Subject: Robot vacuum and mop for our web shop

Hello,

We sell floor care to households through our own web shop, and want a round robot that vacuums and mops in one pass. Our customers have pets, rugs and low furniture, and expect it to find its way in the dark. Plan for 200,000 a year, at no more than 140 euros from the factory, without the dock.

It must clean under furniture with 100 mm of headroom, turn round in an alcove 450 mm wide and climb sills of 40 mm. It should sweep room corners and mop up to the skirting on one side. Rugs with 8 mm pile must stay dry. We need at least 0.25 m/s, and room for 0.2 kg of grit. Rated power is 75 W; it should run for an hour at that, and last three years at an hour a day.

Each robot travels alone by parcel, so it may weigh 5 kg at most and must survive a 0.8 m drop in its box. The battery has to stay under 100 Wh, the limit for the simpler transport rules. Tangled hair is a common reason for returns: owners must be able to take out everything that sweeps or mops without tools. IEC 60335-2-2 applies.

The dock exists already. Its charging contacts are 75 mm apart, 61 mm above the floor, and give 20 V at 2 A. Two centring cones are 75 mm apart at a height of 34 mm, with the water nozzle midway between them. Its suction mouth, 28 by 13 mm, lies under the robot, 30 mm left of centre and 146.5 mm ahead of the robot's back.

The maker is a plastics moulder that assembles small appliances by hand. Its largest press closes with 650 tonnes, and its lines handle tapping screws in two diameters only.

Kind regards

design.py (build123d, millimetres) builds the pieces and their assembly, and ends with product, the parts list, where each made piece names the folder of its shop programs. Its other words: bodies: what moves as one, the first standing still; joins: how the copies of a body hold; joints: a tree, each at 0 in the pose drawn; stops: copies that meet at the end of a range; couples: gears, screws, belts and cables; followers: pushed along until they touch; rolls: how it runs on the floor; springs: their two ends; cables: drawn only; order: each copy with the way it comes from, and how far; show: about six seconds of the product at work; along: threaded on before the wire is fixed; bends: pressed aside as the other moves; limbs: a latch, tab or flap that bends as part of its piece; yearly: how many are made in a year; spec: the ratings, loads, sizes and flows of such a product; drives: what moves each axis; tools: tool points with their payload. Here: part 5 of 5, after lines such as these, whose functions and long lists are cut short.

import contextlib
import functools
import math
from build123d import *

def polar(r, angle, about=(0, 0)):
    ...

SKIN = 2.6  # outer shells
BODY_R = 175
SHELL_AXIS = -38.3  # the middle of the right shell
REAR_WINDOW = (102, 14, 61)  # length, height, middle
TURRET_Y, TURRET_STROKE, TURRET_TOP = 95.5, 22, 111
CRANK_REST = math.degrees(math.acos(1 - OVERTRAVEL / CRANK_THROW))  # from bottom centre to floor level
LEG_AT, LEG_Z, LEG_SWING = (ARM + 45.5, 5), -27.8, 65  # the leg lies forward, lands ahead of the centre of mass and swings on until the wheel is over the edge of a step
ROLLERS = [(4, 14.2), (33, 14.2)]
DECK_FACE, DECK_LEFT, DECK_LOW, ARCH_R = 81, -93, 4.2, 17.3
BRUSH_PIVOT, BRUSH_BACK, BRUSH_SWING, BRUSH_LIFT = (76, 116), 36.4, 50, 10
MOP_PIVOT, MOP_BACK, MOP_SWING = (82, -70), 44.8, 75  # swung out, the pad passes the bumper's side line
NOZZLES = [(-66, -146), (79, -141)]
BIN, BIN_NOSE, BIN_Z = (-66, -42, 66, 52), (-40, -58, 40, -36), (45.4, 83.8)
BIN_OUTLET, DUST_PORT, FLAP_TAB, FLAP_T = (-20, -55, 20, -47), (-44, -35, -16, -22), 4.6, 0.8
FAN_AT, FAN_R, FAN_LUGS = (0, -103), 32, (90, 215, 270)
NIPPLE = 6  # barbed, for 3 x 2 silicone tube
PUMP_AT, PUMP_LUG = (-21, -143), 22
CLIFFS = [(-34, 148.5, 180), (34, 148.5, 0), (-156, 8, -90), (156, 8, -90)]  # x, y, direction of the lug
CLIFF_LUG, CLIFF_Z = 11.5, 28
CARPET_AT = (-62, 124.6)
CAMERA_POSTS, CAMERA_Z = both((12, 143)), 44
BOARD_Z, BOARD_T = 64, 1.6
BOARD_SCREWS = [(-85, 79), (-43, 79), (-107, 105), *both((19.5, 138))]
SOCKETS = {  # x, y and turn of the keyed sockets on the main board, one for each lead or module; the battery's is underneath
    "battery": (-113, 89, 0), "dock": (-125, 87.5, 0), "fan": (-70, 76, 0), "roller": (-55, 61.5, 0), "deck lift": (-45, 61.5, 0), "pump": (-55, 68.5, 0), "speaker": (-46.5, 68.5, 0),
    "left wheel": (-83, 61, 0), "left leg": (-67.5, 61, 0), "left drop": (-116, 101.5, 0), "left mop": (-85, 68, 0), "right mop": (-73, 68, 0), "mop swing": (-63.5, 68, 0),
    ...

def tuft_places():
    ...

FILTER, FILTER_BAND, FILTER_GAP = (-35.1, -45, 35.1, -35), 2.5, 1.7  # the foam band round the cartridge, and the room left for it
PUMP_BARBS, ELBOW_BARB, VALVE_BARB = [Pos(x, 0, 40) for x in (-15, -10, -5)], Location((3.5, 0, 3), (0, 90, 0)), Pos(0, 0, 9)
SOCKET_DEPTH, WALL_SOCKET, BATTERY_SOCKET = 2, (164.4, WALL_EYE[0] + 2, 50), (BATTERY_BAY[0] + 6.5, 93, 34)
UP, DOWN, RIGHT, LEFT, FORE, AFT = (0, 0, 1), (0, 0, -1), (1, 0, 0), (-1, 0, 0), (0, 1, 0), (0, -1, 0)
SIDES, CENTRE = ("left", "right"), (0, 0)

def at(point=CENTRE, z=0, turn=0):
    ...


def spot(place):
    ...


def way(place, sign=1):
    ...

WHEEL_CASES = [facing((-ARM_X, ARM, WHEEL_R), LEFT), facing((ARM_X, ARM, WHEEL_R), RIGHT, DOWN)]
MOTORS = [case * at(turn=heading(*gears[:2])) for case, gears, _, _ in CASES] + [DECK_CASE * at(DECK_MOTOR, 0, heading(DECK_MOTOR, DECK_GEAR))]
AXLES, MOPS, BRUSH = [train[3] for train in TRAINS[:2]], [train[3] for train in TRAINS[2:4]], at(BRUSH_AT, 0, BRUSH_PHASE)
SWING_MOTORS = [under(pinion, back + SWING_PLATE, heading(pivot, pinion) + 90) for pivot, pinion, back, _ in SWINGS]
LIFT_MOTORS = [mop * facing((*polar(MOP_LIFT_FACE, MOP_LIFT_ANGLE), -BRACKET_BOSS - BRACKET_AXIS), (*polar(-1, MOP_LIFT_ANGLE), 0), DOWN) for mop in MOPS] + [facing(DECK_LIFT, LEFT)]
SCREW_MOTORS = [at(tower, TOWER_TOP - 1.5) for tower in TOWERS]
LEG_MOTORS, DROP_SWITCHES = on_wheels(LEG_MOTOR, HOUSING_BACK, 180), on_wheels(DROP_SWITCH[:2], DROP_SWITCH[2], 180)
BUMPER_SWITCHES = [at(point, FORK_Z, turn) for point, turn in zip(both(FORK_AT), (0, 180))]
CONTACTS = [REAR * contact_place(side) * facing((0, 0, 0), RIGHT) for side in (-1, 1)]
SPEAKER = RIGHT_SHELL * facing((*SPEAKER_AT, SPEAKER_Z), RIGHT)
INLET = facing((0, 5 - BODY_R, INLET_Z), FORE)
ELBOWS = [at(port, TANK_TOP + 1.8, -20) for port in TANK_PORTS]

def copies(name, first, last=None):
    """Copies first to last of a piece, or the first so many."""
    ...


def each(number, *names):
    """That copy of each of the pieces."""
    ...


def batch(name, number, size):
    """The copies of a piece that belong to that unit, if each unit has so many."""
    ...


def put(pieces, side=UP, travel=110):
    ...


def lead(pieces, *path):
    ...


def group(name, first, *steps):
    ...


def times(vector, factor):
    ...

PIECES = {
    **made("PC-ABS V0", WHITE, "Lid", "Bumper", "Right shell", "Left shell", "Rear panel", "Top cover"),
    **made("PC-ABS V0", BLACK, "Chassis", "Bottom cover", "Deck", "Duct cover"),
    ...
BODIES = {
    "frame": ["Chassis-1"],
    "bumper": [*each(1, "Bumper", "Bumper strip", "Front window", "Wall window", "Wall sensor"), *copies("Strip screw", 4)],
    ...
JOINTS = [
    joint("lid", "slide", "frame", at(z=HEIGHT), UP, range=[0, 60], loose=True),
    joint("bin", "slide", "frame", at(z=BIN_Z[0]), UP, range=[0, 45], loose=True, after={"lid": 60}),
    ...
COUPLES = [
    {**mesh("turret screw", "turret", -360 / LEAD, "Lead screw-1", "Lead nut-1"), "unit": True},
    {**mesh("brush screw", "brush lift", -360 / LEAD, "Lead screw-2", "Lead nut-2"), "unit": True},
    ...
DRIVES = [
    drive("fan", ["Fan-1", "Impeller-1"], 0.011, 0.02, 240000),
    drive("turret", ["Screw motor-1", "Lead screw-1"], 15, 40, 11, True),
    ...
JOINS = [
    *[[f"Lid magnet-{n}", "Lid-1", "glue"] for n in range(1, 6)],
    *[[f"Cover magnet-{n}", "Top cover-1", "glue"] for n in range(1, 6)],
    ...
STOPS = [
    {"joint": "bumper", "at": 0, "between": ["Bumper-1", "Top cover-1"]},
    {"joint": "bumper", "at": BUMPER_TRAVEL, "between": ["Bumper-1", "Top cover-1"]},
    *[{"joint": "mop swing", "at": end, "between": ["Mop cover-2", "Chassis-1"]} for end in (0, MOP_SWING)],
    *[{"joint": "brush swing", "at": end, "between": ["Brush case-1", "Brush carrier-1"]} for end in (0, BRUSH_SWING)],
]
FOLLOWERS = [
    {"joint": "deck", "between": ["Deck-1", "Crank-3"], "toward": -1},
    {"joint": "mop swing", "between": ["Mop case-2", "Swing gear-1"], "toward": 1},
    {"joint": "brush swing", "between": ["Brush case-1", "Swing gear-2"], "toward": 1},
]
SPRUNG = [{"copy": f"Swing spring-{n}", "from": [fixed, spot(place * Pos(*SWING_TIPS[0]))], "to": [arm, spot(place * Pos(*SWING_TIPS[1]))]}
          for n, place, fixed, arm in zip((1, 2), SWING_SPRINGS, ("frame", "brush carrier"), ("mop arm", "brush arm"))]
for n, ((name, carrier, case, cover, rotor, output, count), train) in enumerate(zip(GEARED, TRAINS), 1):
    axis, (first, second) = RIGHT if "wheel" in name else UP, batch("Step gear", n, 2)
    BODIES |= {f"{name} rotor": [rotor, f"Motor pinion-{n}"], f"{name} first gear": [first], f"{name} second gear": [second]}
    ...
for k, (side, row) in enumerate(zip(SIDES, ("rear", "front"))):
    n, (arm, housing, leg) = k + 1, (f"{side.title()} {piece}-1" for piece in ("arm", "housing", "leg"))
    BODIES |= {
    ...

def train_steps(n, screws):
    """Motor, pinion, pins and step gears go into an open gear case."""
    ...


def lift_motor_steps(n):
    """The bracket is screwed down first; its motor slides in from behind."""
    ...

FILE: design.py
def wheel_steps(n):
    out, inward, side = way(WHEEL_CASES[n - 1]), way(WHEEL_CASES[n - 1], -1), SIDES[n - 1]
    return [
        group(f"{side} axle", f"Axle-{n}", put(f"Wheel gear-{n}", inward)),
        group(f"{side} arm cover", f"Arm cover-{n}", put(f"Axle bush-{2 * n}", inward)),
        group(f"{side} wheel", f"Wheel hub-{n}", put(f"Tyre-{n}", out)),
        group(f"{side} swing arm", f"{side.title()} arm-1", put(f"Axle bush-{2 * n - 1}", out), *train_steps(n, batch("Motor screw", n, 2)),
              put(f"@{side} axle", out), put(f"@{side} arm cover", out), put(batch("Arm screw", n, 4), out), put(f"@{side} wheel", inward)),
        group(f"{side} leg roller", f"Leg roller-{n}", put(f"Leg tread-{n}", out)),
        group(f"{side} leg", f"{side.title()} leg-1", put(f"Leg pawl-{n}", out), put(f"@{side} leg roller", out), put(f"Leg pin-{n}", out)),
        group(f"{side} wheel unit", f"{side.title()} housing-1", put(each(n, "Leg motor", "Leg shaft"), inward), put(batch("Leg motor screw", n, 4), out), put(f"Leg pinion-{n}", out), put(f"@{side} leg", out),
              *[put([f"{name}-{n + k}" for k in (0, 2)], out) for name in ("Leg washer", "Leg screw")],
              put(each(n, "Drop switch", "Drop plunger"), out), put(f"Small washer-{n + 4}", out), put(f"Washer screw-{n + 4}", out), put(f"@{side} swing arm", out),
              put(f"Keeper washer-{n}", out), put(f"Keeper screw-{n}", out), put(f"Wheel spring-{n}", out),
              *[put([f"{name}-{n + k}" for k in (0, 2)], out) for name in ("Small washer", "Washer screw")]),
    ]


def mop_steps(n):
    side = SIDES[n - 1]
    return [
        group(f"{side} mop cover", f"Mop cover-{n}", put(each(n, "Bearing outer ring", "Bearing inner ring"))),
        group(f"{side} spindle", f"Spindle-{n}", put(f"Spindle magnet-{n}", DOWN), put(f"Mop spring-{n}")),
        group(f"{side} mop drive", f"Mop case-{n}", *train_steps(n + 2, batch("Motor screw", n + 2, 2)), *lift_motor_steps(n), put(f"Mop gear-{n}", DOWN), put(f"@{side} mop cover", DOWN),
              put(copies("Mop case screw", *((1, 2), (3, 6))[n - 1]), DOWN), put(f"@{side} spindle", DOWN), put(f"Spindle cap-{n}"), put(f"Spindle screw-{n}")),
        group(f"{side} mop", f"Mop disc-{n}", put(f"Stem magnet-{n}"), put(f"Mop pad-{n}", DOWN)),
    ]


def swing_motor_steps(n):
    return [put(each(n, "Swing motor", "Swing shaft")), put(batch("Micro screw", n, 2), DOWN), put(f"Swing pinion-{n}", DOWN), put(f"Swing spring-{n}", DOWN)]


RIGHT_OUT, LEFT_OUT = (*polar(1, SHELL_AXIS), 0), (*polar(1, 180 - SHELL_AXIS), 0)
ORDER = [
    *wheel_steps(1), *wheel_steps(2), *mop_steps(1), *mop_steps(2),
    *[group(f"roller {n}", f"Roller tube-{n}", put(f"Roller sleeve-{n}", RIGHT, 180), put(f"Drive plug-{n}", RIGHT), put(f"Idle plug-{n}", LEFT)) for n in (1, 2)],
    group("end cap", "End cap-1", put(copies("Idle bush", 2), RIGHT)),
    group("deck lift", "Motor bracket-3", put(each(3, "Lift motor", "Lift shaft"), RIGHT), put(batch("Micro screw", 5, 2), LEFT), put("Crank-3", LEFT)),
    group("roller case", "Deck case-1", put(copies("Roller bush", 2), RIGHT), put(each(1, "Roller motor", "Roller rotor"), LEFT), put(batch("Motor screw", 5, 2), RIGHT), put(copies("Deck pin", 3), RIGHT)),
    group("deck", "Deck-1", put("@end cap", DOWN), put("@roller 1", RIGHT, 190), put("@roller 2", RIGHT, 190), put("@roller case", RIGHT), put(copies("Deck case screw", 2), RIGHT),
          put(copies("Socket gear", 2), RIGHT), put("Idler-1", RIGHT), put("Idler-2", RIGHT), put("Motor pinion-6", RIGHT), put("Step gear-11", RIGHT),
          put("Deck cover-1", RIGHT), put(copies("Deck cover screw", 3), RIGHT)),
    group("brush carrier", "Brush carrier-1", put("Lead nut-2"), *swing_motor_steps(2)),
    group("brush unit", "Brush case-1", *train_steps(5, copies("Brush motor screw", 2)), put("Socket gear-3", DOWN), put("Brush cover-1", DOWN), put(copies("Brush case screw", 3), DOWN),
          put("Swing gear-2"), put("@brush carrier"), put("Keeper washer-3"), put("Keeper screw-3")),
    group("brush", "Brush hub-1", *[put(f"Tuft-{k + 1}", way(BRUSH * place * Rot(0, 90, 0))) for k, place in enumerate(tuft_places())]),
    group("swing bracket", "Swing bracket-1", *swing_motor_steps(1)),
    group("button", "Button-1", put("Button face-1")),
    group("cap", "Cap-1", put("Light ring-1"), put("Cap face-1")),
    group("turret", "Carriage-1", put("Lead nut-1", DOWN), put(each(1, "Scanner base", "Scanner head")), put(copies("Scanner screw", 3)), put("Cage-1"), put(copies("Cage screw", 3)),
          put("Button board-1"), put(each(1, "Key switch", "Key")), put(each(2, "Key switch", "Key")), put("@button"), put("@cap")),
    group("caster", "Caster fork-1", put("Caster roller-1", DOWN), put("Caster pin-1", RIGHT), put("Caster stem-1"), {"put": ["Caster ring-1"], "in_place": "opened"}),
    group("tank", "Tank-1", put("Tank lid-1"), put(copies("Hose elbow", 2)), put("Vent membrane-1"), put("Overflow valve-1", DOWN)),
    group("duct cover", "Duct cover-1", put("Duct gasket-1", DOWN)),
    group("right shell", "Right shell-1", put("Rub strip-1", times(RIGHT_OUT, -1)), put("Speaker-1", times(RIGHT_OUT, -1))),
    group("rear panel", "Rear panel-1", put("Rear window-1", FORE), *[put(f"Charging contact-{k + 1}", way(place)) for k, place in enumerate(CONTACTS)], put("Dock sensor-1", FORE), put("Inlet valve-1", FORE)),
    group("top cover", "Top cover-1", put(copies("Cover magnet", 5)), put(copies("Bumper switch", 2), DOWN), put(copies("Switch screw", 2), DOWN)),
    group("bumper", "Bumper-1", put("Front window-1", AFT, 200), put("Wall window-1", LEFT), put("Wall sensor-1", LEFT)),
    group("bin", "Bin-1", put("Dust flap-1", DOWN), put(each(1, "Filter", "Filter band")), put("Bin lid-1")),
    group("lid", "Lid-1", put(copies("Lid magnet", 5), DOWN)),
    {"put": ["Chassis-1"]},
    put("@caster", DOWN), put("Carpet sensor-1", DOWN), put(copies("Cliff sensor", 4)), put(copies("Cliff screw", 4)),
    put(each(1, "Screw motor", "Lead screw"), DOWN), put(each(2, "Screw motor", "Lead screw"), DOWN), put(copies("Micro screw", 11, 14)), put("Thrust washer-1"), put("Thrust collar-1"), put(copies("Turret rod", 2) + copies("Brush rod", 2)),
    put("@deck lift"), put("Deck lift screw-1", DOWN),
    lead("@deck", times(LEFT, 2.9), times(DOWN, 80)), put(copies("Keeper washer", 4, 5), DOWN), put(copies("Keeper screw", 4, 5), DOWN), put("Boot-1"),
    put("@left mop drive"), put(copies("Left mop screw", 2), DOWN), put("@right mop drive"), put("Swing gear-1"), put("@swing bracket"), put(copies("Swing bracket screw", 2)),
    put("@brush unit"), put("@left wheel unit"), put("@right wheel unit"), put(copies("Housing screw", 4)),
    put("@tank"), put(copies("Tank screw", 2), DOWN), put("Pump-1"), put(copies("Pump screw", 2)),
    put("@duct cover"), put(copies("Duct screw", 3)), put(each(1, "Outlet gasket", "Fan gasket", "Port gasket")), put(each(1, "Fan", "Impeller")), put(copies("Fan screw", 3)),
    put("Camera-1"), put(copies("Camera screw", 2)), put("Main board-1"), put(copies("Board screw", len(BOARD_SCREWS))), put("@turret"),
    put("@right shell", RIGHT_OUT), put("Left shell-1", LEFT_OUT), put("@rear panel", AFT), put("@top cover"), put(copies("Rear cover screw", 8) + copies("Front cover screw", 4)),
    put(copies("Bumper spring", 2), FORE), lead("@bumper", times(UP, 7), times(FORE, 190)), put("Bumper strip-1", DOWN), put(copies("Strip screw", 4), DOWN),  # the bumper is pushed on against its springs, and drops on its pegs
    put("Battery-1", DOWN), put("Bottom cover-1", DOWN), put(copies("Bottom screw", 6), DOWN), put("Guard-1", DOWN), put("@brush", DOWN), put("Brush screw-1", DOWN),
    put("@left mop", DOWN), put("@right mop", DOWN), put("@bin"), put("@lid"),
]


def running(seconds, distance):
    return {"roll": distance, "lidar": 720 * seconds, "fan": 1440 * seconds, "brush": 480 * seconds, "rear roller": 720 * seconds, "left mop": 300 * seconds, "right mop": -300 * seconds}  # the right pad's drag helps its spring


# ---------------------------------------------------------------- cables and tubes
# Single leads to motors and sensors have several cores. Leads are taped into looms and end in keyed plugs
POWER, RED, SIGNAL, TUBE = "black rubber", "#b3261e plastic", "#8a8d91 plastic", "#dfe6e8 plastic"
BEND, PIN_PITCH = 3.5, 2  # bend radius in diameters; JST PH
N20_TAIL, N20_BOARD, CAN_TAIL, CONTACT_LUG = -25.5, -24.8, -34.6, (0, -4.85, -6.5)
CLIFF_PLUG, DOCK_SENSOR_BACK = CLIFF_Z + 4 - SOCKET_DEPTH, SKIN + 5.25 - BODY_R
PUMP_PORTS, TANK_BARBS = [at(PUMP_AT) * place for place in PUMP_BARBS], [place * ELBOW_BARB for place in ELBOWS]


def on(place, *point):
    return spot(place * Pos(*point))


def plug(socket, along, top):
    """A lead rises from its pins in a socket of the main board, or hangs from one underneath."""
    x, y, turn = SOCKETS[socket]
    return [(*polar(along, turn, (x, y)), z) for z in (BOARD_Z + BOARD_T if top > BOARD_Z else BOARD_Z, top)]


def terminals(motor, x, z):
    return [on(motor, x, 0, z), on(motor, -x, 0, z)]


def down_tower(number, y, top):
    """Down beside the tower of a lead screw motor, and through its slot to the encoder's board."""
    return [on(SCREW_MOTORS[number], x, y, z) for x, z in ((-11.5, top), (-11.5, N20_BOARD), (-6, N20_BOARD))]


def into_battery(y):
    return [on(Pos(*BATTERY_SOCKET), x, y, 0) for x in (-10.5, 0)]


def down_to(point, top, end):
    return [(*point[:2], top), (*point[:2], end)]


def barb(place, length):
    """A tube runs straight off a spigot, over which it is pushed."""
    return [on(place, 0, 0, NIPPLE - 1.5), on(place, 0, 0, length)]


def rounded(body, d, *corners):
    """Points and headings along a run whose corners are bent to the cable's radius."""
    corners, radius = [Vector(corner) for corner in corners], BEND * d
    legs = [(b - a).normalized() for a, b in zip(corners, corners[1:])]
    run = [(corners[0], legs[0])]
    for corner, into, out in zip(corners[1:], legs, legs[1:]):
        angle, inward = math.radians(into.get_angle(out)), (out - into * into.dot(out)).normalized()
        start, steps = corner - into * radius * math.tan(angle / 2), math.ceil(angle)
        for turn in (angle * k / steps for k in range(steps + 1)):
            run.append((start + (into * math.sin(turn) + inward * (1 - math.cos(turn))) * radius, into * math.cos(turn) + inward * math.sin(turn)))
    return [[body, times(point, 1), times(toward, 1)] for point, toward in (*run, (corners[-1], legs[-1]))]


def cable(d, finish, *corners, loop=()):
    """It lies on the frame; a slack loop leads on to what moves."""
    return {"d": d, "finish": finish, "through": [*rounded("frame", d, *corners), *loop]}


def pair(d, pins, *corners, body="frame", to):
    """A red and a black wire from neighbouring pins, side by side. At the last corner they part, each in an arc to its terminal."""
    run, wires = rounded("frame", 2 * d, *plug(*pins), *corners), []
    for side, finish, terminal in zip((-1, 1), (RED, POWER), to):
        beside, before, through = Vector(polar(side, SOCKETS[pins[0]][2])), Vector(UP), []
        for k, (_, point, toward) in enumerate(run):
            after = Vector(toward).normalized()
            beside, before = beside - (before + after) * beside.dot(after) / (1 + before.dot(after)), after  # turned with the run, without twist
            through.append(["frame", times(Vector(point) + beside * max(PIN_PITCH / 2 - 0.15 * k, d / 2 + 0.02), 1), toward])
        chord = (Vector(terminal) - Vector(through[-1][1])).normalized()
        wires.append({"d": d, "finish": finish, "through": [*through, [body, terminal, times(chord * 2 * chord.dot(after) - after, 1)]]})
    return wires


CABLES = [
    cable(2.2, RED, *plug("battery", 3.96, 44), *into_battery(-4)),  # battery plus

    cable(1.7, SIGNAL, *plug("battery", 0, 43), *into_battery(0)),  # battery thermistor
    cable(2.2, POWER, *plug("battery", -3.96, 42), *into_battery(4)),  # battery minus
    cable(2.4, POWER, *plug("left wheel", 0, 79), (-121, 76, 71), (-77, 66, 56), (-77, 66, 46), loop=[["left arm", (-90.6, 61, 27), LEFT]]),  # left wheel motor and encoder
    cable(2.4, POWER, *plug("right wheel", 0, 77), (44, 140, 78), (84, 94, 72), (64, 71, 80), (77, 71, 67), loop=[["right arm", (90.6, 67, 41), (0, -1, -1)]]),  # right wheel motor and encoder
    cable(2.4, POWER, *plug("left leg", 0, 82), on(LEG_MOTORS[0], 66.5, -7, -6.5)),  # left leg motor and encoder
    cable(2.4, POWER, *plug("right leg", 0, 78), (41, 151, 76), (72, 50, 64), on(LEG_MOTORS[1], 66.5, 0, -21.5)),  # right leg motor and encoder
    cable(1.6, SIGNAL, *plug("lidar", -2, 79), (-34, 69, 62), (-35.8, 67, 53.8), (-33, 67, 51), loop=rounded("turret", 1.6, (-2.5, 69, 76), (-2.5, 69, 85), (-2.5, 76.7, 85))),  # lidar data
    cable(1.4, RED, *plug("lidar", 1, 79), (-36, 65, 67), (-36.8, 69, 55.8), (-34, 69, 53), loop=rounded("turret", 1.4, (-4.6, 69, 76), (-4.6, 69, 85), (-4.6, 77.2, 85))),  # lidar supply
    cable(1.6, SIGNAL, *plug("keys", -2, 72), (-38, 90, 73), (-28.5, 58, 58), (-25, 58, 54.5), loop=rounded("turret", 1.6, (2.5, 69, 76), (2.5, 67.8, 106.4), (8.3, 71.6, 106.4))),  # keys and light ring
    cable(1.4, SIGNAL, *plug("keys", 2.5, 72), (-36, 84, 76), (-34, 60, 58), (-31, 60, 55), loop=rounded("turret", 1.4, (0, 69, 76), (0, 68, 106.3), (-7, 71.2, 106.3))),  # microphones
    cable(2.8, POWER, *plug("fan", 0, 77), (-72, 58, 81), (-79, -70, 79), (FAN_AT[0] - 44, FAN_AT[1], 72), (FAN_AT[0] - 18.5, FAN_AT[1], 72)),  # fan
    *pair(1.3, ("roller", 0, 81), (-80, 78, 81), (-86, -54, 81), (-59, -60, 81), (-49, -59, 82), (-39, -65, 70), (51, -65, 47), (38, -46, 36), body="deck", to=terminals(MOTORS[5], 9.1, -39.8)),  # roller motor
    *pair(0.8, ("deck lift", 0, 81), (-1, 61, 50), (28, 63, 46), to=terminals(LIFT_MOTORS[2], -4, N20_TAIL)),  # deck lift motor
    *pair(1, ("right mop", -2, 74), (-75, 62, 79), (-80, -40, 82), (-38, -65, 81), (-10, -72, 74), (59, -98, 79), (60, -88, 81), body="mop arm", to=terminals(MOTORS[3], -9.1, CAN_TAIL)),  # right mop motor
    *pair(0.8, ("right mop", 2, 75), (-79, 55, 78), (-82, -43, 82), (-39, -67, 78), (70, -92, 76), (65, -81, 77), body="mop arm", to=terminals(LIFT_MOTORS[1], 4, N20_TAIL)),  # right mop lift motor
    *pair(0.8, ("mop swing", 0, 79), (-40, 60, 77), (0, 58, 49), (71, 58, 77), (95, -56, 82), to=terminals(SWING_MOTORS[0], -4, N20_TAIL)),  # mop swing motor
    *pair(0.8, ("speaker", 0, 82), (-77, 76, 78), (-81, 70, 79), (-90, -71, 82), (25, -76, 78), (69, -55, 79), (145, -40, 70), to=terminals(SPEAKER, -3.5, -4)),  # speaker
    *pair(1, ("left mop", -2, 80), (-99, -31, 81), (-83, -51, 74), (-71, -60, 80), to=terminals(MOTORS[2], 9.1, CAN_TAIL)),  # left mop motor
    *pair(0.8, ("left mop", 2, 79), (-91, -38, 82), (-95, -68, 61), to=terminals(LIFT_MOTORS[0], -4, N20_TAIL)),  # left mop lift motor
    *pair(0.8, ("pump", -1, 79), (-88, 76, 81), (-102, -35, 81), (-32, -149, 65), (-4, -147, 43), to=[on(at(PUMP_AT), 19.3, y, 37.4) for y in (3, -3)]),  # pump
    *pair(0.8, ("left drop", 0, 75), (-105, 49, 80), (-113, 47, 73), to=[on(DROP_SWITCHES[0], -4.6, y, 2.9) for y in (0, 5.08)]),  # left drop switch
    *pair(0.8, ("right drop", 0, 79), (48, 140, 78), (110, 55, 81), to=[on(DROP_SWITCHES[1], -4.6, y, 2.9) for y in (0, -5.08)]),  # right drop switch
    *pair(0.8, ("brush", 2, 79), (42, 141, 75), (53, 120, 80), (56, 117, 79), body="brush arm", to=terminals(MOTORS[4], 8, -20.3)),  # brush motor
    *pair(0.8, ("brush", -2, 74), (-1, 134, 79), (45, 142, 69), (58, 116, 81), (64, 112, 78), body="brush carrier", to=terminals(SWING_MOTORS[1], -4, N20_TAIL)),  # brush swing motor
    cable(1.4, POWER, *plug("brush lift", -3, 74), (15, 134, 76), (43, 143, 73), *down_tower(1, -1, 20)),  # brush lift motor
    cable(1.4, SIGNAL, *plug("brush lift", 2, 76), (47, 143, 66), *down_tower(1, 1, 19)),  # brush lift encoder
    cable(1.4, POWER, *plug("turret lift", -3, 75), (5, 129, 75), *down_tower(0, -1, -16)),  # turret lift motor
    cable(1.4, SIGNAL, *plug("turret lift", 2, 75), (7, 129, 75), *down_tower(0, 1, -14)),  # turret lift encoder
    cable(2, SIGNAL, *plug("camera", 0, 74), (-15, 139, 73), (-13, 116, 65), (-10, 148, CAMERA_Z + 10)),  # camera
    cable(1.4, SIGNAL, *plug("dock sensor", 0, 75), (-98, 17, 79), (-98, -43, 78), (0, DOCK_SENSOR_BACK, REAR_WINDOW[2])),  # dock sensor
    cable(1.4, SIGNAL, *plug("left cliff", 0, 73), (-119, 107, 69), (-140, 79, 70), (-152, 19, 46), *down_to(CLIFFS[2], 36, CLIFF_PLUG)),  # left cliff sensor
    cable(1.4, SIGNAL, *plug("right cliff", 0, 72), (42, 151, 76), (80, 115, 75), (140, 80, 55), (148, 36, 58), *down_to(CLIFFS[3], 36, CLIFF_PLUG)),  # right cliff sensor
    cable(1.4, SIGNAL, *plug("front left cliff", 0, 79), (-64, 149, 68), *down_to(CLIFFS[0], 36, CLIFF_PLUG)),  # front left cliff sensor
    cable(1.4, SIGNAL, *plug("front right cliff", 0, 76), (49, 149, 71), *down_to(CLIFFS[1], 37, CLIFF_PLUG)),  # front right cliff sensor
    cable(1.4, SIGNAL, *plug("carpet", 0, 74), (-49, 153, 71), (-50, 153, 62), *down_to(CARPET_AT, 35, 28)),  # carpet sensor
    cable(1.2, SIGNAL, *plug("left bumper", 0, 72), (-63, 66, 83), on(BUMPER_SWITCHES[0], 0, -20, 1.2), on(BUMPER_SWITCHES[0], 0, -3, 1.2)),  # left bumper switch, with slack for lifting the cover
    cable(1.2, SIGNAL, *plug("right bumper", 0, 72), (39, 153, 78), (116, 59, 76), on(BUMPER_SWITCHES[1], 0, 8, 1.2), on(BUMPER_SWITCHES[1], 0, 3, 1.2)),  # right bumper switch, with slack for lifting the cover
    cable(1.4, SIGNAL, *plug("wall", 0, 72), (46, 151, 70), (98, 111, 66), (140, 82, 45), (140, 68, 58), (143, 62, 63), (143, 49, 63), loop=[["bumper", WALL_SOCKET, RIGHT]]),  # wall sensor
    cable(1.4, RED, *plug("dock", -1.25, 77), (-105, 43, 80), (-98, -82, 78), on(CONTACTS[0], *CONTACT_LUG)),  # left charging contact
    cable(1.4, POWER, *plug("dock", 1.25, 79), (-102, 40, 81), (-104, -58, 81), (10, -135, 73), on(CONTACTS[1], *CONTACT_LUG)),  # right charging contact
    cable(3, TUBE, *barb(INLET * VALVE_BARB, 19), (7, -150, 63), *barb(TANK_BARBS[0], 29)[::-1]),  # inlet valve to tank
    cable(3, TUBE, *barb(TANK_BARBS[1], 19), (-75, -111, 63), *barb(PUMP_PORTS[0], 15)[::-1]),  # tank to pump
    cable(3, TUBE, *barb(PUMP_PORTS[1], 34), *down_to(NOZZLES[0], 33, 28)),  # pump to left pad
    cable(3, TUBE, *barb(PUMP_PORTS[2], 24), (3, -149, 46), (38, -140, 35), *down_to(NOZZLES[1], 41, 28)),  # pump to right pad
]

product = {
    "name": "Robot vacuum and mop",
    "yearly": 200000,
    "pieces": PIECES,
    "bodies": BODIES,
    "joins": JOINS,
    "joints": JOINTS,
    "stops": STOPS,
    "couples": COUPLES,
    "followers": FOLLOWERS,
    "springs": SPRUNG,
    "drives": DRIVES,
    "bends": [["Boot-1", "Bin-1"], ["Boot-1", "Chassis-1"], *[each(n, "Leg pawl", "Leg roller") for n in (1, 2)]],
    "limbs": [{"name": "dust flap", "of": "Dust flap-1", "box": [[DUST_PORT[0], DUST_PORT[1], -1], [DUST_PORT[2], DUST_PORT[3] - 1, 2]], "at": [DUST_PORT[0], DUST_PORT[3] - 1, BIN_Z[0] - FLAP_T], "axis": RIGHT, "range": [0, 60]}],
    "rolls": {"along": FORE, "wheels": [["left wheel", "Tyre-1"], ["right wheel", "Tyre-2"], ["caster roller", "Caster roller-1"]]},
    "tools": [{"on": "Bin-1", "at": [0, 0, BIN_Z[0]], "payload_kg": 0.2}],
    # Rails: pack 14.4 V, 12 A, behind its protection, a 10 A plug (JST VH), a 10 A fuse and the main switch (Si7141DP); dock 20 V, 2 A, behind a 3 A fuse,
    # into the BQ24610 charger (16.8 V, 1.8 A), which reads the pack's thermistor; 3.3 V, 3 A (from pack or dock) and 5 V, 3 A from two TPS54302.
    # 14.4 V: DRV8870 bridges, limited by their shunts: wheels 1.5 A, mops 1.8 A, roller 2.75 A, legs 1 A; mop lifts, deck lift, swings and lead screws 0.33 A;
    # a MOSFET with a shunt for the side brush; the fan has its own driver (3.8 A, on doubled pins), with speed and tacho lines. The 12 V motors are pulsed.
    # The STM32 reads every shunt: it cuts a jammed motor, and finds the stops of legs, lifts and swings. Wheels, legs and lead screws have encoders.
    # No joint has a brake: worms and lead screws lock themselves, and the cranks rest on their posts just past centre.
    # 5 V: pump (MOSFET), lidar, camera (USB to the Wi-Fi processor), amplifier, button board. 3.3 V: encoders, cliff, carpet, wall, bumper and dock sensors.
    # Encoders, sensors, drop switches and keys go to inputs of the STM32. Each cable is named after what it reaches.
    # Stop: on the power key, or when its watchdog resets it, the STM32 lets the main switch open, which cuts all drives. A drop switch trips
    # only when its wheel hangs right down, and then stops the motors, unless the legs are out.
    "cables": CABLES,
    "order": ORDER,
    "show": [
        {"move": {**running(1, 60), "left mop crank": 180 - CRANK_REST, "right mop crank": 180 - CRANK_REST}, "seconds": 1},
        {"move": {**running(2.5, 200), "brush swing gear": BRUSH_SWING, "mop swing gear": MOP_SWING}, "seconds": 1.5},
        {"move": {**running(4, 320), "brush swing gear": 0, "mop swing gear": 0, "turret": -TURRET_STROKE}, "seconds": 1.5},
        {"move": {"roll": 360, "left mop crank": 0, "right mop crank": 0, "deck crank": 180 - CRANK_REST, "turret": 0}, "seconds": 1},
        {"move": {"roll": 380, "brush lift": 8, "left leg": LEG_SWING, "right leg": LEG_SWING}, "seconds": 0.6},
        {"move": {"roll": 400, "brush lift": 0, "left leg": 0, "right leg": 0}, "seconds": 0.6},
        {"move": {**running(4.5, 430), "deck crank": 0}, "seconds": 0.6},
    ],
    "spec": {"size": [None, None, TURRET_TOP], "grams": 4500, "volts": 14.4, "watts": 75, "flows": [  # up to the filter, and on from it
        {"of": "air", "in": [0, 18, ROLLERS[0][1] + ARCH_R], "out": [0, FILTER[3] + 10, 70], "bore": 14},
        {"of": "air", "in": [0, FILTER[1] - 5, 65], "out": on(at(FAN_AT, BIN_Z[0]), 27, -22, 11), "bore": 8},
    ]},
}
